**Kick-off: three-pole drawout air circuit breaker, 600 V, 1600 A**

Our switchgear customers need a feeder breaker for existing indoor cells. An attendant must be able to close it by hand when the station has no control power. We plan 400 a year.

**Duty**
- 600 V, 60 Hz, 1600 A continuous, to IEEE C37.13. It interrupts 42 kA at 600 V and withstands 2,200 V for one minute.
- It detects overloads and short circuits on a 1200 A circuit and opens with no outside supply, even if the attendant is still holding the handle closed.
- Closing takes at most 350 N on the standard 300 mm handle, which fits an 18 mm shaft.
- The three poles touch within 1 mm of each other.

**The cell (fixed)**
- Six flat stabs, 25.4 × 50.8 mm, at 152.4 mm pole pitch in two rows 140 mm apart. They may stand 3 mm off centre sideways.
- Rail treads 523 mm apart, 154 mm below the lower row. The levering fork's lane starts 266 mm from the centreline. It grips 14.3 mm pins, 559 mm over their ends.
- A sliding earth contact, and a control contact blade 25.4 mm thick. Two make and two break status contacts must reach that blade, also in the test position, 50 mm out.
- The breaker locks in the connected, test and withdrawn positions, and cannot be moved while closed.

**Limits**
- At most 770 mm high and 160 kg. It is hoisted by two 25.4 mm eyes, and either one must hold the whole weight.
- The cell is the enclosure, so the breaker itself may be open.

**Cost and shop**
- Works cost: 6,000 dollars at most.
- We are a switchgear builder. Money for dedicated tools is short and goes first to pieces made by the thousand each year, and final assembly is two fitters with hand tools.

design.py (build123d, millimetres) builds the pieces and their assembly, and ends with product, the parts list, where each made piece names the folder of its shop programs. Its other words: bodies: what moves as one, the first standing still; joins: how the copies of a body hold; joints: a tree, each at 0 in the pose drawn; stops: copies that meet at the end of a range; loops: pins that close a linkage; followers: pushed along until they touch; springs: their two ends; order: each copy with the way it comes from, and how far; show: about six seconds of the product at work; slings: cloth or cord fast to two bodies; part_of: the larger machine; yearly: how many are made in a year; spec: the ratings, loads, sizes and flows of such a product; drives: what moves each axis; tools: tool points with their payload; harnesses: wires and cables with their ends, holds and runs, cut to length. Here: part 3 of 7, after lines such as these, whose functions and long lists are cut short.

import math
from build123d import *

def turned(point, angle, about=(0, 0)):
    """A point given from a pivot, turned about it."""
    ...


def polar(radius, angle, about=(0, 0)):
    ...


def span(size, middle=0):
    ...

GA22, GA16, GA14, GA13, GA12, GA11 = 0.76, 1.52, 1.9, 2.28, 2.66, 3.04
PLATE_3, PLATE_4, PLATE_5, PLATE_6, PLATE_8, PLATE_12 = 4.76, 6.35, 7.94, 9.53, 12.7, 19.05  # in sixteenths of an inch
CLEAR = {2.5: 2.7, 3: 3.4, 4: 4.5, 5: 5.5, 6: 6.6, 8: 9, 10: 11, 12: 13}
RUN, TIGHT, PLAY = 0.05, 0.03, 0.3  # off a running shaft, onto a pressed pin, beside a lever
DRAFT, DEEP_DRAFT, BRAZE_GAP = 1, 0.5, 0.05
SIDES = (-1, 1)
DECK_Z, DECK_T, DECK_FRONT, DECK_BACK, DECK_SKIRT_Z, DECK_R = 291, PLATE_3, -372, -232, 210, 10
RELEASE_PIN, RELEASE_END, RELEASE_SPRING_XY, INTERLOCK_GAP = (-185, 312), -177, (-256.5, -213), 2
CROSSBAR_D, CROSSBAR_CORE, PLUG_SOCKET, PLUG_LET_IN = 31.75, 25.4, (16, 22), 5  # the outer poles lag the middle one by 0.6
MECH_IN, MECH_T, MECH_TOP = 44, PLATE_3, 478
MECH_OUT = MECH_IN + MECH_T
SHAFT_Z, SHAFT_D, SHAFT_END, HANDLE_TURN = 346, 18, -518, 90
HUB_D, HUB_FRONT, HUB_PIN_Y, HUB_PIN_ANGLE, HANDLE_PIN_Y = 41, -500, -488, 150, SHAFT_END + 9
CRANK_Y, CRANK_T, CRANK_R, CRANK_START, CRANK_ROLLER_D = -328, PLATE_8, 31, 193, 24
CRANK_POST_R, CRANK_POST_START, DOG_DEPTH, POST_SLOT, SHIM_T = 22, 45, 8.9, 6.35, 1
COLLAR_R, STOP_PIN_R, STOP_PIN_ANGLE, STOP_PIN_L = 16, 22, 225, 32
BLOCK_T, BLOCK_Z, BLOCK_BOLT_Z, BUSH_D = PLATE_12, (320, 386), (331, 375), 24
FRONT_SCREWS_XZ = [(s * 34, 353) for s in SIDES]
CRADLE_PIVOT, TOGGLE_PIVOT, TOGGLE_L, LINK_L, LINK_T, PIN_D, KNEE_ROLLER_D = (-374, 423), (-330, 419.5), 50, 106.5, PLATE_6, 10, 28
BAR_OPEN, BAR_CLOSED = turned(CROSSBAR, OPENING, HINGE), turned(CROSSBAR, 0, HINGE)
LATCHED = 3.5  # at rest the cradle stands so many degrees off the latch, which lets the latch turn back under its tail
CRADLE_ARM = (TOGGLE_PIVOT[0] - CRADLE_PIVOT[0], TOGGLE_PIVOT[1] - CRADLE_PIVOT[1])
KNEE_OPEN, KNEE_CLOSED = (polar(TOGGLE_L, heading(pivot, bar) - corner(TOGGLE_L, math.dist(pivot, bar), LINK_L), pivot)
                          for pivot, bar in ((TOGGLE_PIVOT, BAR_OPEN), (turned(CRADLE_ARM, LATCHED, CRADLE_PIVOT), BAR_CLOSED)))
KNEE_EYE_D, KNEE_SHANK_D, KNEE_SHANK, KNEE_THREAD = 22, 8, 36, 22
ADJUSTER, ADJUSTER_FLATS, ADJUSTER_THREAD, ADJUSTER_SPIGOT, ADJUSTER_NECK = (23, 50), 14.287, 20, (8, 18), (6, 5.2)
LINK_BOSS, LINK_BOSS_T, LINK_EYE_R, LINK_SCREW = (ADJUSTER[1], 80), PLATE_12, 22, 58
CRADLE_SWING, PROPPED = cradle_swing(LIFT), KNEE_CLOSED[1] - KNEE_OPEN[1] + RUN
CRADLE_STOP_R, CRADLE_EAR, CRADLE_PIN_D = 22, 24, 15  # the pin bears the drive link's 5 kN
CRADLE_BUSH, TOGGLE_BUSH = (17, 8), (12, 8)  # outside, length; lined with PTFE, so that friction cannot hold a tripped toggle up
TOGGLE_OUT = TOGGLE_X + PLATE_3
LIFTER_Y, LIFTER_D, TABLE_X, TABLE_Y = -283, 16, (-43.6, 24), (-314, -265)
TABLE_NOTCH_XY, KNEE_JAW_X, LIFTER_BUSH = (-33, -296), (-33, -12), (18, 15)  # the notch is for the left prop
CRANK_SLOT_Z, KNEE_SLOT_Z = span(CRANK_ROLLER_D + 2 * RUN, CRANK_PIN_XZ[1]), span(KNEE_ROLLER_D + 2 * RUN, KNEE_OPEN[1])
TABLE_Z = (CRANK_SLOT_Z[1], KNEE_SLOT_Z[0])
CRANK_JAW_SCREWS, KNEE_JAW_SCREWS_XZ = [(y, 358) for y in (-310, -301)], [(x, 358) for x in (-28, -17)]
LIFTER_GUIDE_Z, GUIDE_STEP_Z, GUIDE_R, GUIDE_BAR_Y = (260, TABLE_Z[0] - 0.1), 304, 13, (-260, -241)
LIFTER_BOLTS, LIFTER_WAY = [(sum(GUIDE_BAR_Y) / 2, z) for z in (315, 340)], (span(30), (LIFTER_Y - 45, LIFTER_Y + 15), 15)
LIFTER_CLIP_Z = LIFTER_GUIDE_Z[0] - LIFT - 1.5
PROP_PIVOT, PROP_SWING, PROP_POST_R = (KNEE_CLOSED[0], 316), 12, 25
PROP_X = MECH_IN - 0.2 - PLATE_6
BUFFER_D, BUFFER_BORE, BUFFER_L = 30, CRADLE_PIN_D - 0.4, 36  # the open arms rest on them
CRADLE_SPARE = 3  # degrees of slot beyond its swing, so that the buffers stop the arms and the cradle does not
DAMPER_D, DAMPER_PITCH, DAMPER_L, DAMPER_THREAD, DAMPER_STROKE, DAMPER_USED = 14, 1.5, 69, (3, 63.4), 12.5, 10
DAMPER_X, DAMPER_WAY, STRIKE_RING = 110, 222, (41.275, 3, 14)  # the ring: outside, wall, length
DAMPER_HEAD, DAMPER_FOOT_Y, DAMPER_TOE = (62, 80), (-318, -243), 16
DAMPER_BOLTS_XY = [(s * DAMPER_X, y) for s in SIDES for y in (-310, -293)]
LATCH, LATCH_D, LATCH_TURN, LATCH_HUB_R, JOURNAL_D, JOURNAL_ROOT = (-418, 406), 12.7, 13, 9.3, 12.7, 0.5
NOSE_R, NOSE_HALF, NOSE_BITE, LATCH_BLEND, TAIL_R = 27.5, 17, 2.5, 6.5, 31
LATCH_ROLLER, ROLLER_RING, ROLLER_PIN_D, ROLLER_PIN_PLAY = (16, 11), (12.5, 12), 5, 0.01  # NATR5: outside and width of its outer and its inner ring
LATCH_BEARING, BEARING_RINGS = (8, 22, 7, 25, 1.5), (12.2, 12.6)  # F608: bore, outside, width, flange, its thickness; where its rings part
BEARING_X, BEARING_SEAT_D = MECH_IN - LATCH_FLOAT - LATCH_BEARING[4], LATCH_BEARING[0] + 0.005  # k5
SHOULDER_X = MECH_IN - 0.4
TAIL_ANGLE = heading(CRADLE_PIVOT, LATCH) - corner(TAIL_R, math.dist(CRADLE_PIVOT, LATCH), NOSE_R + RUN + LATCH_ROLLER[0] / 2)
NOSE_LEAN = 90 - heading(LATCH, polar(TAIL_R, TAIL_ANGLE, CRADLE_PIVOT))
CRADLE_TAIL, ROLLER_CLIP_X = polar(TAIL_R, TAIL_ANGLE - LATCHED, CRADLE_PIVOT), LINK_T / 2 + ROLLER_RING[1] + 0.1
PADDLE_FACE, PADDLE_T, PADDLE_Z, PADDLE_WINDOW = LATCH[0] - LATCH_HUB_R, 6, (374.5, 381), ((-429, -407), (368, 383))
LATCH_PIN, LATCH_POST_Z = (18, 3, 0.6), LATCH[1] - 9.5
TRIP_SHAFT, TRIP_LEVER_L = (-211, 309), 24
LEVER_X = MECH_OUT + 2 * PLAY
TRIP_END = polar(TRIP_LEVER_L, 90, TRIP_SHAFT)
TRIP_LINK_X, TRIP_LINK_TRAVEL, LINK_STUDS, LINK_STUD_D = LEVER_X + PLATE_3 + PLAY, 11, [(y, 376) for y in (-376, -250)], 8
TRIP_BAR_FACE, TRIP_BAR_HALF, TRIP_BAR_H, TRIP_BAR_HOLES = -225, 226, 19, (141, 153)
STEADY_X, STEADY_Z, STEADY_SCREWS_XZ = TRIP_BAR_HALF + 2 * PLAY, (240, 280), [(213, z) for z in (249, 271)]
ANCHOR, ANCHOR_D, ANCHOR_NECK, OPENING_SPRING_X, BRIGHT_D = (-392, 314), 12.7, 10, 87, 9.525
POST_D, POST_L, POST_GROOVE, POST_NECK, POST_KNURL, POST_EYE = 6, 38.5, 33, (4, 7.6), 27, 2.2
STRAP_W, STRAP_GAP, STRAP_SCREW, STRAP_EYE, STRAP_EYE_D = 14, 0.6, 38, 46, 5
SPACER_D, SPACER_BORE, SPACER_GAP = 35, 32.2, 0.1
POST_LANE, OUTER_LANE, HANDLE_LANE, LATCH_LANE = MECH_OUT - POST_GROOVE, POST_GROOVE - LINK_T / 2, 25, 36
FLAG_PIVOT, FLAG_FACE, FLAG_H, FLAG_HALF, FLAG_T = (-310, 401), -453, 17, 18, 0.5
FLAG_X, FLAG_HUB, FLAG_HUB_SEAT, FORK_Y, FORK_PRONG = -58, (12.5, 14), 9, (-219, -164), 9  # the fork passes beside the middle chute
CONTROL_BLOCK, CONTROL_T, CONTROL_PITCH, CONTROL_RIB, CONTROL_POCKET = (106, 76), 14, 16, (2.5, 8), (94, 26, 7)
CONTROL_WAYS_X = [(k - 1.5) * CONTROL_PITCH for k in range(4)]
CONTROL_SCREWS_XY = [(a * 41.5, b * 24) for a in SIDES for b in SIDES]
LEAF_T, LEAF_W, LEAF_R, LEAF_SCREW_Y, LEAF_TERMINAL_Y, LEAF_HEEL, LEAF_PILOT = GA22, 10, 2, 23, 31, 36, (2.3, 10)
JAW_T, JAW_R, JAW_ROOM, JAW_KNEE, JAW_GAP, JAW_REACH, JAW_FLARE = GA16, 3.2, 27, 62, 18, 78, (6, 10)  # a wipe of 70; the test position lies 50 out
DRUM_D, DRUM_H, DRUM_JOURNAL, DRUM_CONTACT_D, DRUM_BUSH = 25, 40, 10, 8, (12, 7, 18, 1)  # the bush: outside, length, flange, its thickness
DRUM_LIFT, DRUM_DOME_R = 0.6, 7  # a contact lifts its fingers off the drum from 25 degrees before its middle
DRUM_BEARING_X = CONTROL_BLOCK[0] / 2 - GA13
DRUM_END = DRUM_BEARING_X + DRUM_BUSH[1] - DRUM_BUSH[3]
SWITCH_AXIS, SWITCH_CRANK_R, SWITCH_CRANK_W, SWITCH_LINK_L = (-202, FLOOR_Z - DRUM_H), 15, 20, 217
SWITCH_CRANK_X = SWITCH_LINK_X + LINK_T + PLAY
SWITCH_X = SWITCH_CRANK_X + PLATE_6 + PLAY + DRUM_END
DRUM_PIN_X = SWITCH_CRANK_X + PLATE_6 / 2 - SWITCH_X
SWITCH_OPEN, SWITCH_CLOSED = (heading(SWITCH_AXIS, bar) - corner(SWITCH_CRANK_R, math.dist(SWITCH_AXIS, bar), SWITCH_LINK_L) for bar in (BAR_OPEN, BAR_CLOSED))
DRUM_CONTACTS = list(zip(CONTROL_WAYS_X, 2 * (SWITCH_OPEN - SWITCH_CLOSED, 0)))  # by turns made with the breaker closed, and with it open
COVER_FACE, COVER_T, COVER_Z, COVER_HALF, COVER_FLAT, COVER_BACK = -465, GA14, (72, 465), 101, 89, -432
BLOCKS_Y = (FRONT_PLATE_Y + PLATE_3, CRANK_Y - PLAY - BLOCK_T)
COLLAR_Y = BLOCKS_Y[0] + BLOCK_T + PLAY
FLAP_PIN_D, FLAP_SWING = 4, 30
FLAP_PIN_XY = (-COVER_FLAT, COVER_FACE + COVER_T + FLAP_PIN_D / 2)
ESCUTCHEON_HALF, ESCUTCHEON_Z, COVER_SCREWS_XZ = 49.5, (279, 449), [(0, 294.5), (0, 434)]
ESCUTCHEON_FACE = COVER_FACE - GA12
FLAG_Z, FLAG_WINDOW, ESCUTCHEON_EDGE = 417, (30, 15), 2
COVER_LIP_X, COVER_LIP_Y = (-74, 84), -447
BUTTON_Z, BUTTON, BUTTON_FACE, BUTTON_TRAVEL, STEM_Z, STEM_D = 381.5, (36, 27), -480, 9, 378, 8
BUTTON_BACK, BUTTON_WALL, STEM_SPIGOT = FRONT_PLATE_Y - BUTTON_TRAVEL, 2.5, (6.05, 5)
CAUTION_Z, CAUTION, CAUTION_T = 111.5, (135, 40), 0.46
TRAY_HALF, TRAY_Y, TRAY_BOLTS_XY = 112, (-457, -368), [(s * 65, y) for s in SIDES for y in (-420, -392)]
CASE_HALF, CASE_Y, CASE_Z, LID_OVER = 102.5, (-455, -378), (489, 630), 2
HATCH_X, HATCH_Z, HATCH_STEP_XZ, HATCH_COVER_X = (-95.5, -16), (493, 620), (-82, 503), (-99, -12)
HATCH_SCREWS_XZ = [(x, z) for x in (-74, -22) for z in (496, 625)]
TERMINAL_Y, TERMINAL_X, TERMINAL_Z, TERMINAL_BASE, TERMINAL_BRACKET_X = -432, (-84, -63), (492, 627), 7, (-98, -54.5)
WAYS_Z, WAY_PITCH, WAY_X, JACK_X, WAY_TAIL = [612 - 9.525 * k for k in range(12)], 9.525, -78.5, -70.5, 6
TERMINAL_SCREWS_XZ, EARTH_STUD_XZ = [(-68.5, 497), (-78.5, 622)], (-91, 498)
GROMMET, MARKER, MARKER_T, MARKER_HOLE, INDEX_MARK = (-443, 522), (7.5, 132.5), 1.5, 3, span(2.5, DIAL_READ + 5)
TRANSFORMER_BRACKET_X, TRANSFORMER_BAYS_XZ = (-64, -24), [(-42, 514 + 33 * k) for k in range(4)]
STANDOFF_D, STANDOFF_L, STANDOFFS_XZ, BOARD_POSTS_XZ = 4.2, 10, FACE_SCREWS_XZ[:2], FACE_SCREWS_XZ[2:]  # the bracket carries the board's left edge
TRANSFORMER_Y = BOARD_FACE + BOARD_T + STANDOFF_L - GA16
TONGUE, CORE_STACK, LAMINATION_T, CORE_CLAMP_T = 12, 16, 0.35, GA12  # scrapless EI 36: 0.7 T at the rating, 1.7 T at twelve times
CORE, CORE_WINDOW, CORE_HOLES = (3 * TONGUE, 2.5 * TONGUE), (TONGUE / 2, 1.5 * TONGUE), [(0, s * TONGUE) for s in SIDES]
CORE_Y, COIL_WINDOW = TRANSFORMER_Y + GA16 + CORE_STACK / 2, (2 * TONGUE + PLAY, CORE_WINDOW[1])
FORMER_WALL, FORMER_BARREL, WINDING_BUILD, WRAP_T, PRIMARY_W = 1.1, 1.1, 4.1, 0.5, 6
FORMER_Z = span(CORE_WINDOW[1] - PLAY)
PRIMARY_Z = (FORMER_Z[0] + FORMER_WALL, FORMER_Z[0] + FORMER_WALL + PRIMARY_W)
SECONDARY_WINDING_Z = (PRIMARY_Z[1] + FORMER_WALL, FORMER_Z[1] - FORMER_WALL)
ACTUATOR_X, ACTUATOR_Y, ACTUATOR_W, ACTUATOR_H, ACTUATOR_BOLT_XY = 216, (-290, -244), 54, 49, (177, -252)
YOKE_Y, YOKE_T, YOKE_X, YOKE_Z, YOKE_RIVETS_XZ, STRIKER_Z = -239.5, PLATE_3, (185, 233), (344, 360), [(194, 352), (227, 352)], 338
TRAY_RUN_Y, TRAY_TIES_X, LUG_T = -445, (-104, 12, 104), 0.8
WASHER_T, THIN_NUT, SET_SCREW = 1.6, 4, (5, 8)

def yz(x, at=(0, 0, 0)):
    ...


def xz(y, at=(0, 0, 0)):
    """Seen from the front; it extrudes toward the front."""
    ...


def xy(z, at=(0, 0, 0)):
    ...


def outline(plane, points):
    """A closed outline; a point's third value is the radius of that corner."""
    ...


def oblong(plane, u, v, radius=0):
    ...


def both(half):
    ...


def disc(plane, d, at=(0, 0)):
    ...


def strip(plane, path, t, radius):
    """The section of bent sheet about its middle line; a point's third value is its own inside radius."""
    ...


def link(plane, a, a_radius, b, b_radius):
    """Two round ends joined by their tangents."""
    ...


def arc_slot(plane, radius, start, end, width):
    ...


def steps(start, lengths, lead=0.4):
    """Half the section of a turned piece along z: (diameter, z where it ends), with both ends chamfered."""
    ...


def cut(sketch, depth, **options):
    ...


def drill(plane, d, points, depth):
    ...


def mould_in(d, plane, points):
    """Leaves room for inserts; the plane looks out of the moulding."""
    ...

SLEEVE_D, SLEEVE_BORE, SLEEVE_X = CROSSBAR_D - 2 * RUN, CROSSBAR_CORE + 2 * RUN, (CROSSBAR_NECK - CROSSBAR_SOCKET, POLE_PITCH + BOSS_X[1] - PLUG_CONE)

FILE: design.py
def make_front_plate():
    face = xz(0, (0, 0, SHAFT_Z))
    with BuildPart() as plate:
        extrude(oblong(face, both(MECH_OUT), ESCUTCHEON_Z, 5), -PLATE_3)
        cut(oblong(face, span(FLAG_WINDOW[0] + 2), span(FLAG_WINDOW[1] + 1, FLAG_Z), 1), -PLATE_3)
        drill(face, SHAFT_D + 1, [(0, SHAFT_Z)], -PLATE_3)
        drill(face, 12, [(0, STEM_Z)], -PLATE_3)
        drill(face, 5, COVER_SCREWS_XZ, -PLATE_3)
        with Locations([face * Pos(*point) for point in FRONT_SCREWS_XZ]):
            CounterSinkHole(CLEAR[6] / 2, 6.72, counter_sink_angle=90)
    return plate.part


def closing_shaft_blank():
    with BuildPart() as blank:
        extrude(disc(xz(CRANK_T), SHAFT_D - RUN), CRANK_Y + CRANK_T - SHAFT_END)
        chamfer(blank.edges().filter_by(GeomType.CIRCLE), 0.6)
    return blank.part


def make_closing_shaft():
    at, blank = (0, CRANK_Y, 0), closing_shaft_blank()
    with BuildPart() as shaft:
        add(blank)
        drill(xy(-SHAFT_D), 5, [(0, CRANK_T / 2)], 2 * SHAFT_D)
        cut(disc(yz(0, at), 5, (COLLAR_Y + PLATE_8 / 2, 0)), SHAFT_D, both=True)
        cut(disc(xy(0, at).rotated((0, HUB_PIN_ANGLE, 0)), 5, (0, HUB_PIN_Y)), SHAFT_D, both=True)
        cut(disc(xy(0, at).rotated((0, 90 - CRANK_POST_START, 0)), POST_D, (0, ANCHOR[0])), SHAFT_D, both=True)
        drill(xy(-SHAFT_D, at), 6, [(0, HANDLE_PIN_Y)], 2 * SHAFT_D)  # for the cross pin of the loose handle
    return shaft.part


def make_handle_hub():
    length = ESCUTCHEON_FACE - PLAY - HUB_FRONT
    with BuildPart() as hub:
        extrude(disc(xz(0), HUB_D), -length)
        fillet(hub.edges().sort_by(Axis.Y)[0], 2)
        chamfer(hub.edges().sort_by(Axis.Y)[-1], 0.4)
        drill(xz(0), SHAFT_D, [(0, 0)], -length)
        cut(disc(xy(0).rotated((0, HUB_PIN_ANGLE, 0)), 5, (0, HUB_PIN_Y - HUB_FRONT)), HUB_D, both=True)
    return hub.part


def make_stop_collar():
    """Pinned on the closing shaft. The ends of its slot stop the handle both ways, on a pin in the front block."""
    arc = (STOP_PIN_R, STOP_PIN_ANGLE, STOP_PIN_ANGLE + HANDLE_TURN)
    with BuildPart() as collar:
        extrude(disc(xz(0), 2 * COLLAR_R), -PLATE_8)
        extrude(arc_slot(xz(0), *arc, PIN_D + 13), -PLATE_8)
        cut(arc_slot(xz(0), *arc, PIN_D + 0.2), -PLATE_8)
        drill(xz(0), SHAFT_D, [(0, 0)], -PLATE_8)
        drill(yz(-COLLAR_R), 5, [(PLATE_8 / 2, 0)], 2 * COLLAR_R)
    return collar.part


def handle_post_section():
    r, (low, high), tip = (POST_D + TIGHT) / 2, span(6, CRANK_POST_R), -SHAFT_D / 2 - 3
    return outline(Plane.XZ, [(0, tip), (r, tip, 1), (r, low), (2.25, low), (2.25, high, 0.5), (0, high)])


def make_handle_post():
    """Pressed through the closing shaft; the return spring is hooked through its end."""
    with BuildPart() as post:
        revolve(handle_post_section())
        drill(xz(POST_D), POST_EYE, [(0, CRANK_POST_R)], 2 * POST_D)
    return post.part


def dog_recess():
    dog = 2.5 + RUN
    with BuildSketch() as recess:
        Circle(16)
        with Locations([(s * (dog + 10), s * (dog + 10)) for s in SIDES]):
            Rectangle(20, 20, mode=Mode.SUBTRACT)
        fillet(recess.vertices(), 2)
    return recess.sketch


def make_crank():
    """The shaft's cross pin drives its two dogs, and turns back between them."""
    pin, post, recess = polar(CRANK_R, CRANK_START), polar(CRANK_POST_R, CRANK_POST_START), dog_recess()
    with BuildPart() as crank:
        extrude(link(xz(0), (0, 0), 20, pin, 10), -CRANK_T)
        extrude(link(xz(0), (0, 0), 20, post, 7), -CRANK_T)
        cut(xz(CRANK_T) * recess, DOG_DEPTH)
        for d, point in ((SHAFT_D, (0, 0)), (8, pin), (POST_D, post)):
            drill(xz(0), d, [point], -CRANK_T)
        drill(xy(-30), 5, [(0, CRANK_T / 2)], 60)
    return crank.part


def sleeve(outside, bore, length):
    with BuildPart() as ring:
        extrude(disc(xy(0), outside), length)
        drill(xy(0), bore, [(0, 0)], length)
    return ring.part


def turned_ring(outside, bore, length):
    with BuildPart() as ring:
        revolve(steps(0, [(outside, length)]))
        drill(xy(0), bore, [(0, 0)], length)
    return ring.part


def make_crank_roller():
    return turned_ring(CRANK_ROLLER_D, 10, 9.7)


LIFTER_AT = (0, LIFTER_Y, TABLE_Z[0])


def table_outline(z):
    (left, right), (front, back), (x, y) = TABLE_X, TABLE_Y, TABLE_NOTCH_XY
    return outline(xy(z, LIFTER_AT), [(left, front, 1), (right, front, 1), (right, back, 1), (x, back, 1), (x, y, 6.5), (left, y, 1)])


def make_lifter_table():
    with BuildPart() as table:
        extrude(table_outline(TABLE_Z[0]), TABLE_Z[1] - TABLE_Z[0])
        drill(xy(0), LIFTER_D, [(0, 0)], TABLE_Z[1] - TABLE_Z[0])
        drill(yz(TABLE_X[1], LIFTER_AT), 4, CRANK_JAW_SCREWS, -10)
        drill(xz(TABLE_Y[1], LIFTER_AT), 4, KNEE_JAW_SCREWS_XZ, 10)
    return table.part


def make_crank_jaw():
    x, z = TABLE_X[1] + GA11 / 2, CRANK_SLOT_Z[0] - GA11 / 2
    with BuildPart() as jaw:
        extrude(strip(xz(TABLE_Y[0], LIFTER_AT), [(x, TABLE_Z[1]), (x, z), (-CRANK_R - 8, z)], GA11, GA11), -17.5)
        drill(yz(TABLE_X[1], LIFTER_AT), CLEAR[4], CRANK_JAW_SCREWS, GA11)
    return jaw.part


def make_knee_jaw():
    """Draws the knee down after a trip, which resets the cradle."""
    y, z = TABLE_Y[1] + GA11 / 2, KNEE_SLOT_Z[1] + GA11 / 2
    with BuildPart() as jaw:
        extrude(strip(yz(KNEE_JAW_X[0], LIFTER_AT), [(y, TABLE_Z[0]), (y, z), (KNEE_OPEN[0] - 8, z)], GA11, GA11), KNEE_JAW_X[1] - KNEE_JAW_X[0])
        drill(xz(TABLE_Y[1], LIFTER_AT), CLEAR[4], KNEE_JAW_SCREWS_XZ, -GA11)
    return jaw.part


def make_lifter_rod():
    groove = LIFTER_CLIP_Z - TABLE_Z[0]
    with BuildPart() as rod:
        revolve(steps(groove - 4, [(LIFTER_D - RUN, groove), (12, groove + 1.35), (LIFTER_D - RUN, 0), (LIFTER_D + TIGHT, 14)]))
    return rod.part


def make_lifter_guide():
    """Bolted between both plates, behind the props. Its tail reaches through the deck, so that its two bushes stand far apart."""
    (low, high), (front, back) = LIFTER_GUIDE_Z, GUIDE_BAR_Y
    at, half = (0, LIFTER_Y, low), [(GUIDE_R, LIFTER_Y - GUIDE_R, 10), (GUIDE_R, front, 10), (MECH_IN, front), (MECH_IN, back)]
    with BuildPart() as guide:
        extrude(outline(xy(GUIDE_STEP_Z, at), half + [(-p[0], *p[1:]) for p in half[::-1]]), high - GUIDE_STEP_Z)
        extrude(disc(xy(0), 2 * GUIDE_R - 0.6), GUIDE_STEP_Z - low)
        drill(xy(0), LIFTER_BUSH[0], [(0, 0)], high - low)
        for s in SIDES:
            drill(yz(s * MECH_IN, at), 8, LIFTER_BOLTS, -s * 16)
    return guide.part


def make_cradle():
    """The toggle's fixed point. The rollers on its tail stand on the latch's nose, and swing down behind it on a trip."""
    side, tail = yz(-LINK_T / 2), polar(TAIL_R, TAIL_ANGLE - LATCHED)
    with BuildPart() as cradle:
        extrude(outline(side, [(-28, -5, 6), (-28, -27, 8), (-4, -35, 10), (12, -31, 6), (14, -8), (14, 8), (7, CRADLE_EAR + 7, 5), (-7, CRADLE_EAR + 7, 5),
                               (-13, 8)]), LINK_T)
        extrude(link(side, (0, 0), 13, tail, 6.5), LINK_T)
        drill(side, ROLLER_PIN_D, [tail], LINK_T)
        extrude(link(side, (0, 0), 13, CRADLE_ARM, 10), LINK_T)
        drill(side, CRADLE_BUSH[0], [(0, 0)], LINK_T)
        drill(side, TOGGLE_BUSH[0], [CRADLE_ARM], LINK_T)
        drill(side, POST_D, [(0, CRADLE_EAR)], LINK_T)
        cut(arc_slot(side, CRADLE_STOP_R, 270 - CRADLE_SWING - CRADLE_SPARE, 270, PIN_D + 0.2), LINK_T)
    return cradle.part


def make_roller_pin():
    d, end, clip = ROLLER_PIN_D - ROLLER_PIN_PLAY, ROLLER_CLIP_X + 2.2, ROLLER_CLIP_X + 0.75
    with BuildPart() as pin:
        revolve(steps(-end, [(d, -clip), (4, -ROLLER_CLIP_X), (d, ROLLER_CLIP_X), (4, clip), (d, end)]))
    return pin.part


def make_cradle_spacer():
    return turned_ring(20, CRADLE_PIN_D + 0.5, MECH_IN - LINK_T / 2 - 0.2)


def journalled(d):
    """Half the section of a shaft along x, with a journal in each plate."""
    r, lead = (JOURNAL_D - RUN) / 2, 0.4
    half = [(SHOULDER_X, d / 2), (SHOULDER_X, r, JOURNAL_ROOT), (MECH_OUT - lead, r), (MECH_OUT, r - lead), (MECH_OUT, 0)]
    return outline(Plane.XY, half + [(-p[0], *p[1:]) for p in half[::-1]])


def make_cradle_pin():
    with BuildPart() as pin:
        revolve(journalled(CRADLE_PIN_D - RUN), Axis.X)
    return pin.part


def make_cross_pin():
    with BuildPart() as pin:
        revolve(steps(-MECH_IN, [(PIN_D - RUN, MECH_IN)], 0.2))
        for s in SIDES:
            drill(xy(s * MECH_IN), 6, [(0, 0)], -s * 15)
    return pin.part


def make_toggle_link():
    with BuildPart() as toggle:
        extrude(link(yz(-PLATE_3 / 2), (0, 0), 10.5, (TOGGLE_L, 0), 10.5), PLATE_3)
        drill(yz(-PLATE_3 / 2), PIN_D, [(0, 0), (TOGGLE_L, 0)], PLATE_3)
    return toggle.part


def clipped_pin(d, groove):
    with BuildPart() as pin:
        revolve(steps(-groove - 3, [(d, -groove - 1.05), (8, -groove), (d, groove), (8, groove + 1.05), (d, groove + 3)]))
    return pin.part


def make_toggle_pin():
    return clipped_pin(PIN_D - RUN, TOGGLE_OUT + 0.1)


def make_knee_pin():
    with BuildPart() as pin:
        revolve(steps(PLAY - MECH_IN, [(PIN_D - RUN, -TOGGLE_OUT), (PIN_D + TIGHT, TOGGLE_OUT), (PIN_D - RUN, MECH_IN - PLAY)]))
    return pin.part


def make_knee_roller():
    return turned_ring(KNEE_ROLLER_D, PIN_D, MECH_IN - TOGGLE_OUT - 0.4)


def knee_eye_blank():
    r, shank, lead = KNEE_EYE_D / 2, KNEE_SHANK_D / 2, 0.8
    neck = math.sqrt(r**2 - shank**2)
    with BuildPart() as blank:
        with BuildSketch(Plane.XZ):
            with BuildLine():
                ThreePointArc((shank, -neck), (r, 0), (shank, neck))
                Polyline((shank, neck), (shank, KNEE_SHANK - lead), (shank - lead, KNEE_SHANK), (0, KNEE_SHANK), (0, -neck), (shank, -neck))
            make_face()
        revolve()
    return blank.part


def make_knee_eye():
    blank = knee_eye_blank()
    with BuildPart() as eye:
        add(blank)
        for s in SIDES:
            drill(yz(s * LINK_T / 2), KNEE_EYE_D, [(0, 0)], s * KNEE_EYE_D)
        drill(yz(-LINK_T / 2), PIN_D + 2 * RUN, [(0, 0)], LINK_T)
    return eye.part

def make_link_adjuster():
    """It screws along the knee eye, and swivels in the drive link, whose set screw stands in its neck."""
    body, (d, spigot), (low, high) = ADJUSTER[1] - ADJUSTER[0], ADJUSTER_SPIGOT, span(ADJUSTER_NECK[1], LINK_SCREW - ADJUSTER[0])
    flats = hexagon(ADJUSTER_FLATS, body)
    with BuildPart() as adjuster:
        add(flats)
        revolve(steps(0, [(d - RUN, low), (ADJUSTER_NECK[0], high), (d - RUN, body + spigot)]))
        drill(xy(0), KNEE_SHANK_D, [(0, 0)], ADJUSTER_THREAD)
    return adjuster.part


def make_drive_link():
    side, (start, end), (d, spigot) = yz(0), LINK_BOSS, ADJUSTER_SPIGOT
    with BuildPart() as drive:
        extrude(link(side, (start - 10, 0), 8, (LINK_L, 0), LINK_EYE_R), LINK_BOSS_T / 2, both=True)
        split(bisect_by=xz(start), keep=Keep.BOTTOM)
        for s in SIDES:  # the eye runs between the middle carrier's bosses
            cut(oblong(yz(s * LINK_T / 2), (end, 2 * LINK_L), both(2 * LINK_EYE_R)), s * LINK_BOSS_T)
        drill(yz(-LINK_T / 2), CROSSBAR_D, [(LINK_L, 0)], LINK_T)
        drill(xz(start), d, [(0, 0)], -spigot - 2)
        drill(xy(0), SET_SCREW[0], [(0, LINK_SCREW)], LINK_EYE_R)
    return drive.part


def make_prop():
    """One falls under each knee roller at the top of the closing stroke."""
    height, nose = KNEE_CLOSED[1] - KNEE_ROLLER_D / 2 - PROP_PIVOT[1], KNEE_OPEN[0] + KNEE_ROLLER_D / 2 + 0.1 - PROP_PIVOT[0]
    with BuildPart() as prop:
        extrude(outline(yz(0), [(-11, -11, 10), (11, -11, 10), (11, 35, 20), (7, height, 2), (nose, height, 0.5), (nose, 48, 20), (-11, 30, 20)]), PLATE_6)
        drill(yz(0), 10.1, [(0, 0)], PLATE_6)
        drill(yz(0), POST_D, [(0, PROP_POST_R)], PLATE_6)
    return prop.part


def make_buffer():
    return sleeve(BUFFER_D, BUFFER_BORE, BUFFER_L)


def make_damper_post(drilled=True):
    """Stands on the deck, and holds a damper in line with the crossbar's travel."""
    at, (near, far), (front, back), toe = (0, DAMPER_FOOT_Y[1], DECK_Z), DAMPER_HEAD, DAMPER_FOOT_Y, DECK_Z + DAMPER_TOE
    head = [(*turned(point, DAMPER_WAY, BAR_OPEN), 3) for point in ((near, DAMPER_D), (near, -DAMPER_D), (far, -DAMPER_D), (far, DAMPER_D))]
    face = Plane(Vector(0, *polar(near, DAMPER_WAY, BAR_OPEN)) - at, x_dir=(1, 0, 0), z_dir=(0, *polar(1, DAMPER_WAY)))
    with BuildPart() as post:
        extrude(outline(yz(0, at), [(front, DECK_Z, 1), (back, DECK_Z, 1), (head[0][0], toe + 10, 10), *head, (front + 42, toe, 5), (front, toe, 2)]),
                PLATE_12 / 2, both=True)
        if drilled:
            drill(face, DAMPER_D, [(0, 0)], far - near)
            drill(xy(DECK_Z, at), 8, [(0, y) for _, y in DAMPER_BOLTS_XY[:2]], DAMPER_TOE)
    return post.part


def make_strike_ring():
    """Bonded on an outer spacer, where the crossbar meets a damper."""
    outside, wall, length = STRIKE_RING
    return sleeve(outside, outside - 2 * wall, length)


def latch_section(stock=0):
    """A step at each end meets only the inner ring of its bearing."""
    r, seat, step, end, lead = (LATCH_D - RUN) / 2, BEARING_SEAT_D / 2 + stock, BEARING_RINGS[0] / 2 - PLAY, BEARING_X + LATCH_BEARING[2], 0.4
    half = [(BEARING_X - 1, r), (BEARING_X - 1, step), (BEARING_X, step), (BEARING_X, seat), (end, seat), (end + lead, seat - lead), (end + lead, 0)]
    return outline(Plane.XY, half + [(-x, y) for x, y in half[::-1]])


def make_latch_shaft():
    with BuildPart() as shaft:
        revolve(latch_section(), Axis.X)
        drill(xz(LATCH_D / 2), LATCH_PIN[1], [(0, 0)], LATCH_D)
        drill(xy(-LATCH_D / 2), POST_D, [(LATCH_LANE, 0)], LATCH_D)
    return shaft.part


def make_trip_latch():
    """Its nose is an arc about the shaft, so the rollers' load cannot turn it. The button pushes its paddle, the trip link pulls the paddle's arm."""
    r, paddle, (low, high) = LATCH_HUB_R, (-LATCH_HUB_R, PADDLE_T - LATCH_HUB_R), (z - LATCH[1] for z in PADDLE_Z)
    with BuildPart() as latch:
        with BuildSketch(yz(0)) as profile:
            Circle(NOSE_R)
            add(Rot(0, 0, -NOSE_LEAN) * oblong(Plane.XY, (-r, NOSE_BITE), (0, 2 * NOSE_R)), mode=Mode.INTERSECT)
            Circle(r)
            add(oblong(Plane.XY, paddle, (low, 0)))
            fillet([vertex for vertex in profile.vertices() if vertex.X > -r / 2 and r / 2 < abs(vertex.Y) < r], LATCH_BLEND)
        extrude(amount=NOSE_HALF, both=True)
        extrude(oblong(yz(0), paddle, (low, high)), TRIP_LINK_X + 8)
        drill(yz(-NOSE_HALF), LATCH_D, [(0, 0)], 2 * NOSE_HALF)
        drill(xz(r), LATCH_PIN[1], [(0, 0)], 2 * r)
    return latch.part


def make_trip_shaft():
    return clipped_pin(BRIGHT_D - RUN, LEVER_X + PLATE_3 + 0.1)


def make_trip_ear(bore=BRIGHT_D):
    front, r = TRIP_BAR_FACE + GA11 - TRIP_SHAFT[0], TRIP_BAR_H / 2
    with BuildPart() as ear:
        extrude(outline(yz(0), [(front, -r), (r, -r, r), (r, r, r), (front, r)]), PLATE_3)
        drill(yz(0), bore, [(0, 0)], PLATE_3)
    return ear.part


def make_end_ear():
    return make_trip_ear(POST_D)


def make_trip_steady():
    """A third bearing behind the striker, without which the flat bar would bend and not turn."""
    at, h, (low, high), (y, z) = (STEADY_X, *TRIP_SHAFT), GA13 / 2, STEADY_Z, TRIP_SHAFT
    r, root = TRIP_BAR_H / 2, DECK_BACK + 3 * GA13
    with BuildPart() as steady:
        extrude(strip(xy(low, at), [(STEADY_SCREWS_XZ[0][0] - 9, DECK_BACK + h), (STEADY_X + h, DECK_BACK + h), (STEADY_X + h, root)], GA13, GA13), high - low)
        extrude(outline(yz(STEADY_X, at), [(root, low), (y - r, low, 3), (y + r, high, 10), (y + r, z + r, r), (y - r, z + r, r), (y - r, high, 3), (root, high)]), GA13)
        drill(yz(0), POST_D + 0.1, [(0, 0)], GA13)
        drill(xz(DECK_BACK, at), CLEAR[5], STEADY_SCREWS_XZ, -GA13)
    return steady.part


def make_trip_lever():
    ear = make_trip_ear()
    with BuildPart() as lever:
        add(ear)
        extrude(link(yz(0), (0, 0), 9, (0, TRIP_LEVER_L), 7), PLATE_3)
        drill(yz(0), BRIGHT_D, [(0, 0)], PLATE_3)
        drill(yz(0), POST_D, [(0, TRIP_LEVER_L)], PLATE_3)
    return lever.part


def make_trip_link():
    side, (low, high), hook = yz(0, (0, *LINK_STUDS[0])), span(17, LINK_STUDS[0][1]), TRIP_END[0] + POST_D / 2 + 0.1
    with BuildPart() as trip:
        extrude(outline(side, [(-440, low - 5, 4), (-404, low - 5, 4), (-399, low, 4), (hook, low, 4), (hook, TRIP_END[1] - 7, 1), (hook + 9, TRIP_END[1] - 7, 3),
                               (hook + 11, high - 4, 8), (hook - 26, high, 20), (-399, high, 4), (-404, high + 4, 4), (-440, high + 4, 4)]), GA13)
        cut(oblong(side, (PADDLE_FACE - 0.1, PADDLE_WINDOW[0][1]), PADDLE_WINDOW[1], 1), GA13)
        cut([link(side, (y - TRIP_LINK_TRAVEL, z), LINK_STUD_D / 2 + RUN, (y, z), LINK_STUD_D / 2 + RUN) for y, z in LINK_STUDS], GA13)
    return trip.part


LINK_CLIP_X = TRIP_LINK_X + GA13 + 0.1


def make_link_stud():
    groove, d = LINK_CLIP_X - MECH_IN, LINK_STUD_D - RUN
    with BuildPart() as stud:
        revolve(steps(0, [(POST_D + TIGHT, MECH_T), (12.7, TRIP_LINK_X - 0.1 - MECH_IN), (d, groove), (6, groove + 0.75), (d, groove + 2.5)]))
    return stud.part


def make_link_pin():
    under = PLATE_3 + GA13 + 2 * PLAY
    with BuildPart() as pin:
        revolve(steps(0, [(POST_D + TIGHT, under), (11, under + 2)]))
    return pin.part


def make_trip_bar():
    at, h, (low, high) = (0, TRIP_BAR_FACE, TRIP_SHAFT[1]), GA11 / 2, span(TRIP_BAR_H, TRIP_SHAFT[1])
    left, y, leg = h - TRIP_BAR_HALF, TRIP_BAR_FACE + h, RELEASE_PIN[1] - 3 - INTERLOCK_GAP
    with BuildPart() as bar:
        extrude(strip(xy(low, at), [(left, RELEASE_END), (left, y), (TRIP_BAR_HALF, y)], GA11, GA11), TRIP_BAR_H)
        cut(oblong(yz(-TRIP_BAR_HALF, at), (TRIP_SHAFT[0], RELEASE_END + 5), (leg, high + 5), 4), GA11)  # under the interlock screw
        extrude(oblong(xz(TRIP_BAR_FACE, at), span(16, ACTUATOR_X), (TRIP_SHAFT[1], STRIKER_Z + 4), 2), -GA11)  # the striker's tab
        drill(xz(0), 5, [(s * x, 0) for s in SIDES for x in TRIP_BAR_HOLES], -GA11)
    return bar.part


def make_spring_post(start=0):
    low, high = span(POST_NECK[1], POST_GROOVE)
    with BuildPart() as post:
        revolve(steps(start, [(POST_D + TIGHT, low), (POST_NECK[0], high), (POST_D + TIGHT, POST_L)]))
    return post.part


def make_prop_anchor():
    """A short post, flush with the plate's inside, where the crank passes."""
    return make_spring_post(MECH_IN - PROP_X)


def make_spring_strap():
    """Clamped round the crossbar; the opening spring is hooked through both its tails."""
    r, h = SLEEVE_D / 2 - TIGHT, (GA16 + STRAP_GAP) / 2
    apex = 2 * r + GA16
    half = [(STRAP_EYE + 7, h), (apex - h * math.tan(math.radians(60)), h), (*polar(apex, 120), r)]
    with BuildPart() as strap:
        extrude(strip(yz(0), half + [(p[0], -p[1], *p[2:]) for p in half[::-1]], GA16, 3), STRAP_W / 2, both=True)
        drill(xy(-r), CLEAR[4], [(0, STRAP_SCREW)], 2 * r)
        drill(xy(-r), STRAP_EYE_D, [(0, STRAP_EYE)], 2 * r)
    return strap.part


def make_anchor_rod():
    clip, hook, d, neck = MECH_OUT + 0.1, OPENING_SPRING_X, ANCHOR_D - RUN, ANCHOR_NECK
    with BuildPart() as rod:
        revolve(steps(-hook - 6, [(d, -hook - 2), (neck, -hook + 2), (d, -clip - 1.25), (neck, -clip), (d, clip), (neck, clip + 1.25), (d, hook - 2), (neck, hook + 2),
                                  (d, hook + 6)]))
    return rod.part


def make_flag_lever():
    """Its fork takes the crossbar between its prongs, so the contacts drive it both ways."""
    at, h = (FLAG_X, *FLAG_PIVOT), GA13 / 2
    root, low, high = FLAG_FACE + 16, FLAG_Z - FLAG_H / 2, FLAG_Z + 1.5 * FLAG_H
    (throat, tip), (under, over) = FORK_Y, span(SPACER_D + PLAY, BAR_OPEN[1])
    fork = [(-240, under - FORK_PRONG, 20), (tip, under - FORK_PRONG, 3), (tip, under, 1), (throat, under, 12), (throat, over, 12), (tip, over, 1),
            (tip, over + FORK_PRONG, 3), (throat - FORK_PRONG, over + FORK_PRONG, 20), (throat - FORK_PRONG, under + 10, 10)]
    with BuildPart() as lever:
        extrude(outline(yz(FLAG_X, at), [(root, low), (-431, low, 3), (-428, 438, 3), (-362, 438, 6), (-326, 392, 6), *fork,
                                         (-312, 413, 10), (-354, 449, 10), (-432, 449, 4), (root, high)]), -GA13)
        extrude(strip(xy(low, at), [(FLAG_X - h, root), (FLAG_X - h, FLAG_FACE + h), (FLAG_HALF, FLAG_FACE + h)], GA13, GA13), high - low)
        drill(yz(0), FLAG_HUB_SEAT, [(0, 0)], -GA13)
    return lever.part


def make_flag_hub():
    """A long bearing, which holds the lever upright and clear of the plate."""
    with BuildPart() as hub:
        revolve(steps(0, [(FLAG_HUB[0], -FLAG_X - MECH_OUT - PLAY), (FLAG_HUB_SEAT + 2 * TIGHT, FLAG_HUB[1])]))
        drill(xy(0), POST_D + 2 * RUN, [(0, 0)], FLAG_HUB[1])
    return hub.part


def make_flag_pin():
    under = MECH_T + FLAG_HUB[1] + 2 * PLAY
    with BuildPart() as pin:
        revolve(steps(0, [(POST_D + TIGHT, under), (11, under + 2)]))
    return pin.part


def make_flag():
    with BuildPart() as flag:
        extrude(oblong(xz(0), both(FLAG_HALF), span(FLAG_H)), FLAG_T)
    return flag.part


def make_trip_button():
    height, wall, middle = BUTTON_BACK - BUTTON_FACE, BUTTON_WALL, BUTTON_Z - STEM_Z
    with BuildPart() as button:
        extrude(oblong(xz(0), span(BUTTON[0]), span(BUTTON[1], middle), 1.5), height, taper=DRAFT)
        chamfer(button.faces().sort_by(Axis.Y)[0].edges(), 0.5)
        cut(oblong(xz(0), span(BUTTON[0] - 2 * wall), span(BUTTON[1] - 2 * wall, middle), 1), height - wall, taper=DRAFT)
        extrude(disc(xz(wall - height), 9.2), wall - height, taper=DRAFT)
        fillet(button.edges().filter_by_position(Axis.Y, wall - height - RUN, wall - height + RUN), 0.6)
        drill(xz(0), 6, [(0, 0)], height - wall)
        fillet(button.edges(Select.LAST).sort_by(Axis.Y)[0], 0.5)
    return button.part


STEM_CLIP_Y = BLOCKS_Y[0] + BLOCK_T


def make_button_stem():
    groove, tip, d = STEM_CLIP_Y - BUTTON_BACK, PADDLE_FACE - BUTTON_BACK, STEM_D - RUN
    r, spigot = STEM_SPIGOT[0] / 2, STEM_SPIGOT[1]
    with BuildPart() as stem:
        revolve(outline(Plane.XZ, [(0, -spigot), (r, -spigot, 0.5), (r, 0), (d / 2, 0), (d / 2, groove), (3, groove), (3, groove + 0.75), (d / 2, groove + 0.75),
                                   (d / 2, tip, 3.5), (0, tip)]))
    return stem.part


# Control contacts. A block is drawn on its mounting face, a finger on the block's top
def finger_places(y):
    return [(x, s * y) for s in SIDES for x in CONTROL_WAYS_X]


def make_control_block():
    top, (length, width), (rib, height) = xy(CONTROL_T), CONTROL_BLOCK, CONTROL_RIB
    with BuildPart() as block:
        extrude(oblong(xy(0), span(length), span(width), 4), CONTROL_T, taper=DRAFT)
        cut(oblong(xy(0), span(CONTROL_POCKET[0]), span(CONTROL_POCKET[1]), 4), CONTROL_POCKET[2], taper=2 * DRAFT)
        extrude([oblong(top, span(rib, k * CONTROL_PITCH), both(LEAF_HEEL), 1) for k in range(-2, 3)], height, taper=DRAFT)
        cut([disc(xy(0), CLEAR[4], point) for point in CONTROL_SCREWS_XY], CONTROL_T, taper=-DEEP_DRAFT)
        cut([disc(top, LEAF_PILOT[0], point) for point in finger_places(LEAF_SCREW_Y)], -LEAF_PILOT[1], taper=DEEP_DRAFT)
        mould_in(4, top, finger_places(LEAF_TERMINAL_Y))
    return block.part


def control_finger(t, radius, *leg):
    with BuildPart() as finger:
        extrude(strip(yz(0), [(LEAF_HEEL, t / 2), (leg[0][0], t / 2), *leg], t, radius), LEAF_W / 2, both=True)
        drill(xy(0), 3.1, [(0, LEAF_SCREW_Y)], t)
        drill(xy(0), CLEAR[4], [(0, LEAF_TERMINAL_Y)], t)
    return finger.part


def make_switch_finger():
    """Its leg is set 2 degrees further in than it sits, and presses on the drum with 4 N; lifted by a contact, it presses on that with 7 N."""
    return control_finger(LEAF_T, LEAF_R, ((DRUM_D + LEAF_T) / 2, DRUM_H - CONTROL_T + 5))


def make_secondary_finger():
    """The cell's blade spreads its throat by 3.7, for 7 N, and runs free between the legs behind it."""
    throat = (JAW_GAP + JAW_T) / 2
    return control_finger(JAW_T, JAW_R, ((JAW_ROOM + JAW_T) / 2, JAW_KNEE, 5), (throat, JAW_REACH, 5), (throat + JAW_FLARE[0], JAW_REACH + JAW_FLARE[1]))


def drum_section():
    r, half, start = (DRUM_JOURNAL - RUN) / 2, DRUM_BEARING_X - DRUM_BUSH[3] - 0.2, SWITCH_CRANK_X - SWITCH_X
    return outline(Plane.XY, [(start, 0), (start, r, 0.5), (-half, r), (-half, DRUM_D / 2, 1), (half, DRUM_D / 2, 1), (half, r), (DRUM_END, r, 0.5), (DRUM_END, 0)])


def make_switch_drum():
    with BuildPart() as drum:
        revolve(drum_section(), Axis.X)
        for x, angle in DRUM_CONTACTS:
            cut(disc(xz(0).rotated((angle, 0, 0)), DRUM_CONTACT_D, (x, 0)), DRUM_D, both=True)
        cut(disc(xy(0).rotated((SWITCH_OPEN, 0, 0)), 3, (DRUM_PIN_X, 0)), DRUM_D, both=True)
    return drum.part


def make_drum_contact():
    """Its domed ends stand proud of the drum, and their rims lie flush with it, so the fingers ride up."""
    with BuildPart() as contact:
        with BuildSketch(Plane.XZ):
            SlotOverall(DRUM_D + 2 * DRUM_LIFT, 2 * DRUM_DOME_R, rotation=90)
            Rectangle(DRUM_CONTACT_D / 2 + TIGHT, 2 * DRUM_D, align=(Align.MIN, Align.CENTER), mode=Mode.INTERSECT)
        revolve()
    return contact.part


def make_drum_bracket():
    h, height, (x, y) = GA13 / 2, DRUM_H - CONTROL_T, CONTROL_SCREWS_XY[-1]
    half, root = y + 7, 3 * GA13
    with BuildPart() as bracket:
        extrude(strip(xz(0), [(x - 7, h), (DRUM_BEARING_X + h, h), (DRUM_BEARING_X + h, root)], GA13, GA13), half, both=True)
        extrude(outline(yz(DRUM_BEARING_X), [(-half, root), (half, root), (half, 2 * root, 4), (9, height + 12, 8), (-9, height + 12, 8), (-half, 2 * root, 4)]), GA13)
        drill(yz(DRUM_BEARING_X), DRUM_BUSH[0], [(0, height)], GA13)
        drill(xy(0), CLEAR[4], [(x, s * y) for s in SIDES], GA13)
    return bracket.part


def make_switch_crank():
    with BuildPart() as crank:
        extrude(oblong(yz(0), (-SWITCH_CRANK_W / 2, SWITCH_CRANK_R + 8), span(SWITCH_CRANK_W), 7), PLATE_6)
        drill(yz(0), DRUM_JOURNAL, [(0, 0)], PLATE_6)
        drill(yz(0), 5, [(SWITCH_CRANK_R, 0)], PLATE_6)
        drill(xy(-SWITCH_CRANK_W / 2), 3, [(PLATE_6 / 2, 0)], SWITCH_CRANK_W)
    return crank.part


def make_switch_link():
    eye, neck = (SWITCH_LINK_L, 0), (SWITCH_LINK_L - 45, 0)
    with BuildPart() as rod:
        extrude(link(yz(0), (0, 0), 7, neck, 7), LINK_T)
        extrude(link(yz(0), neck, 7, eye, LINK_EYE_R), LINK_T)
        drill(yz(0), 6.1, [(0, 0)], LINK_T)
        drill(yz(0), CROSSBAR_D, [eye], LINK_T)
    return rod.part


# Front cover
def flag_window(face):
    return oblong(face, span(FLAG_WINDOW[0]), span(FLAG_WINDOW[1], FLAG_Z), 1.5)


def cover_openings(face, depth):
    cut(oblong(face, span(BUTTON[0] + 1), span(BUTTON[1] + 1, BUTTON_Z), 1), depth)
    drill(face, SHAFT_D + 2, [(0, SHAFT_Z)], depth)
    drill(face, CLEAR[5], COVER_SCREWS_XZ, depth)


def cover_edge(s):
    """The bevelled and returned edge in plan."""
    x = COVER_HALF - COVER_T / 2
    return [(s * x, COVER_FACE + COVER_T / 2 + x - COVER_FLAT), (s * x, COVER_BACK)]


def make_front_cover():
    """Its left edge is curled round the flap's pin."""
    at, (x, y), middle = (0, COVER_FACE, SHAFT_Z), FLAP_PIN_XY, COVER_FACE + COVER_T / 2
    face = xz(COVER_FACE, at)
    with BuildPart() as cover:
        extrude(strip(xy(COVER_Z[0], at), [(x, middle), (COVER_FLAT, middle), *cover_edge(1)], COVER_T, 3), COVER_Z[1] - COVER_Z[0])
        revolve(oblong(yz(x, at), span(COVER_T, middle), COVER_Z), Axis((x, y - COVER_FACE, 0), (0, 0, -1)), 270)
        cut(flag_window(face), -COVER_T)
        cover_openings(face, -COVER_T)
        for s, z in zip(SIDES, COVER_Z):  # a lip is folded back from each end, between two reliefs
            root, fold, (left, right) = z - s * 3 * COVER_T, z - s * COVER_T / 2, COVER_LIP_X
            cut(oblong(face, (left - COVER_T, right + COVER_T), (root, z)), -COVER_T)
            extrude(strip(yz(left, at), [(middle, root), (middle, fold), (COVER_LIP_Y, fold)], COVER_T, COVER_T), right - left)
        cut([oblong(face, span(11, x), span(2 * GA12 + 0.4, z)) for z in COVER_Z], -10)
    return cover.part


def make_cover_flap():
    at = (*FLAP_PIN_XY, 0)
    with BuildPart() as flap:
        extrude(strip(xy(0, at), [polar(6.4, 135, (-COVER_FLAT, COVER_FACE + COVER_T / 2)), *cover_edge(-1)], COVER_T, 3), COVER_Z[1] - COVER_Z[0] - 2 * GA12)
    return flap.part


def make_flap_lug():
    """Its two jaws meet the cover at the ends of the flap's swing."""
    back, front = 0.03 - FLAP_PIN_D / 2, -0.03 - FLAP_PIN_D / 2 - COVER_T
    with BuildPart() as lug:
        extrude(outline(xy(0), [(4.5, back, 0.5), (11, back), (11, 4, 2), (-4, 14, 2), (-12, 14, 1), (-12, 6, 3), (-4, -8, 4), (3, -12.5, 2),
                                turned((11, front), -FLAP_SWING), (*turned((4.5, front), -FLAP_SWING), 0.5)]), GA12)
        drill(xy(0), FLAP_PIN_D + 0.2, [(0, 0)], GA12)
    return lug.part


def make_flap_pin():
    with BuildPart() as pin:
        extrude(disc(xy(0), FLAP_PIN_D), COVER_Z[1] - COVER_Z[0] + 8)
    return pin.part


def make_escutcheon():
    face = xz(0, (0, 0, SHAFT_Z))
    with BuildPart() as plate:
        extrude(oblong(face, both(ESCUTCHEON_HALF), ESCUTCHEON_Z, 6), GA12)
        cut(flag_window(face), GA12)
        fillet(plate.faces().sort_by(Axis.Y)[0].edges(), ESCUTCHEON_EDGE)
        cover_openings(face, GA12)
    return plate.part


def make_button_guard():
    x, z = (BUTTON[0] + 1 + GA14) / 2, (BUTTON[1] + 1 + GA14) / 2
    with BuildPart() as guard:
        extrude(strip(xz(0), [(-x, -BUTTON[1] / 2), (-x, z), (x, z), (x, -BUTTON[1] / 2)], GA14, 1.5), ESCUTCHEON_FACE - BUTTON_FACE)
    return guard.part


def make_caution_plate():
    with BuildPart() as plate:
        extrude(oblong(xz(0), span(CAUTION[0]), span(CAUTION[1]), 6), CAUTION_T)
    return plate.part


# Trip unit
CASE_AT = (0, CASE_Y[1], CASE_Z[0])
CASE_FOOT = CASE_Z[0] - GA16 - MECH_TOP - GA12


def make_tray():
    top = xy(0, (0, CASE_Y[1], 0))
    with BuildPart() as tray:
        extrude(oblong(top, both(TRAY_HALF), TRAY_Y, 2), GA12)
        drill(top, CLEAR[5], TRAY_BOLTS_XY, GA12)
        drill(top, 4.5, [(x, y) for x in TRAY_TIES_X for y in span(11, TRAY_RUN_Y)], GA12)
    return tray.part


def make_trip_case():
    x, y, wall = CASE_HALF - GA16 / 2, CASE_Y[1] - GA16 / 2, xz(CASE_Y[1], CASE_AT)
    with BuildPart() as case:
        extrude(strip(xy(CASE_Z[0], CASE_AT), [(-x, CASE_Y[0]), (-x, y), (x, y), (x, CASE_Y[0])], GA16, GA16), CASE_Z[1] - CASE_Z[0])
        drill(wall, CLEAR[3], BOARD_POSTS_XZ, GA16)
        (left, right), (low, high), (step, sill) = HATCH_X, HATCH_Z, HATCH_STEP_XZ
        cut(outline(wall, [(left, low, 3), (step, low, 3), (step, sill, 3), (right, sill, 3), (right, high, 3), (left, high, 3)]), GA16)
        drill(wall, 3, HATCH_SCREWS_XZ, GA16)
        drill(yz(-CASE_HALF, CASE_AT), 14, [GROMMET], GA16)
    return case.part


def make_hatch_cover():
    wall = xz(CASE_Y[1], CASE_AT)
    with BuildPart() as cover:
        extrude(oblong(wall, HATCH_COVER_X, (CASE_Z[0] + 1, CASE_Z[1] - 1), 2), -GA16)
        drill(wall, CLEAR[3], HATCH_SCREWS_XZ, -GA16)
    return cover.part


def make_case_lid():
    with BuildPart() as lid:
        extrude(oblong(xy(0), both(CASE_HALF + LID_OVER), (CASE_Y[0] - CASE_Y[1] - LID_OVER, LID_OVER), 1), GA16)
    return lid.part


def make_case_foot():
    return turned_ring(9.4, 5, CASE_FOOT)


def make_terminal_bracket():
    at, y, low, high = (TERMINAL_X[0], TERMINAL_Y, CASE_Z[0]), TERMINAL_Y + GA16 / 2, CASE_Z[0] + GA16 / 2, CASE_Z[1] - GA16 / 2
    left, right = TERMINAL_BRACKET_X
    with BuildPart() as bracket:
        extrude(strip(yz(left, at), [(y + 9, low), (y, low), (y, high), (y + 9, high)], GA16, GA16), right - left)
        cut(link(xz(TERMINAL_Y, at), (WAY_X, WAYS_Z[-1]), 4, (WAY_X, WAYS_Z[0]), 4), -GA16)  # for the strip's tails
        drill(xz(TERMINAL_Y, at), STANDOFF_D, TERMINAL_SCREWS_XZ, -GA16)
        drill(xz(TERMINAL_Y, at), 4, [EARTH_STUD_XZ], -GA16)  # tapped, so that the stud meets bare metal
    return bracket.part


def core_screws(bays):
    return [(x + u, z + v) for x, z in bays for u, v in CORE_HOLES]


def make_transformer_bracket():
    face, (left, right), y = xz(TRANSFORMER_Y, CASE_AT), TRANSFORMER_BRACKET_X, TRANSFORMER_Y + GA16 / 2
    with BuildPart() as bracket:
        extrude(strip(xy(CASE_Z[0], CASE_AT), [(left, y - 9), (left, y), (right, y)], GA16, GA16), CASE_Z[1] - CASE_Z[0])
        cut([oblong(face, span(COIL_WINDOW[0], x), span(COIL_WINDOW[1], z)) for x, z in TRANSFORMER_BAYS_XZ], -GA16)
        drill(face, CLEAR[2.5], core_screws(TRANSFORMER_BAYS_XZ), -GA16)
        drill(face, STANDOFF_D, STANDOFFS_XZ, -GA16)
    return bracket.part


def make_transformer_core():
    """Its E and I sheets are laced through the coil from each end by turns, which leaves no gap; they are drawn as one solid"""
    face, (width, height) = xz(CORE_STACK / 2), CORE_WINDOW
    with BuildPart() as core:
        extrude(oblong(face, span(CORE[0]), span(CORE[1])), CORE_STACK)
        cut([oblong(face, span(width, x), span(height)) for x in span(TONGUE + width)], CORE_STACK)
        drill(face, CLEAR[2.5], CORE_HOLES, CORE_STACK)
    return core.part


def round_tongue(z, build):
    """The outline of a layer that lies so far out from the core's tongue."""
    return oblong(xy(z), span(TONGUE + 2 * build), span(CORE_STACK + 2 * build), build)


def coil_layer(inside, thickness, ends):
    with BuildPart() as layer:
        extrude(round_tongue(ends[0], inside + thickness), ends[1] - ends[0])
        cut(round_tongue(ends[0], inside), ends[1] - ends[0])
    return layer.part


def make_primary_winding():
    return coil_layer(FORMER_BARREL, WINDING_BUILD, PRIMARY_Z)


def make_secondary_winding():
    return coil_layer(FORMER_BARREL, WINDING_BUILD, SECONDARY_WINDING_Z)


def former_bore():
    low, high = FORMER_Z
    with BuildPart() as bore:
        extrude(oblong(xy(low), span(TONGUE + 0.4), span(CORE_STACK + 0.4)), high - low, taper=DEEP_DRAFT)
    return bore.part


def make_coil_former():
    """A middle flange parts the two windings"""
    (low, high), rim, bore = FORMER_Z, FORMER_BARREL + WINDING_BUILD, former_bore()
    with BuildPart() as former:
        for z in (low, PRIMARY_Z[1], high - FORMER_WALL):
            extrude(oblong(xz(0), span(CORE[0]), (z, z + FORMER_WALL)), CORE_STACK, both=True, taper=DEEP_DRAFT)
        extrude(round_tongue(low, rim), high - low, mode=Mode.INTERSECT)
        extrude(round_tongue(0, FORMER_BARREL), high - FORMER_WALL / 2, both=True)
        add(bore, mode=Mode.SUBTRACT)
    return former.part
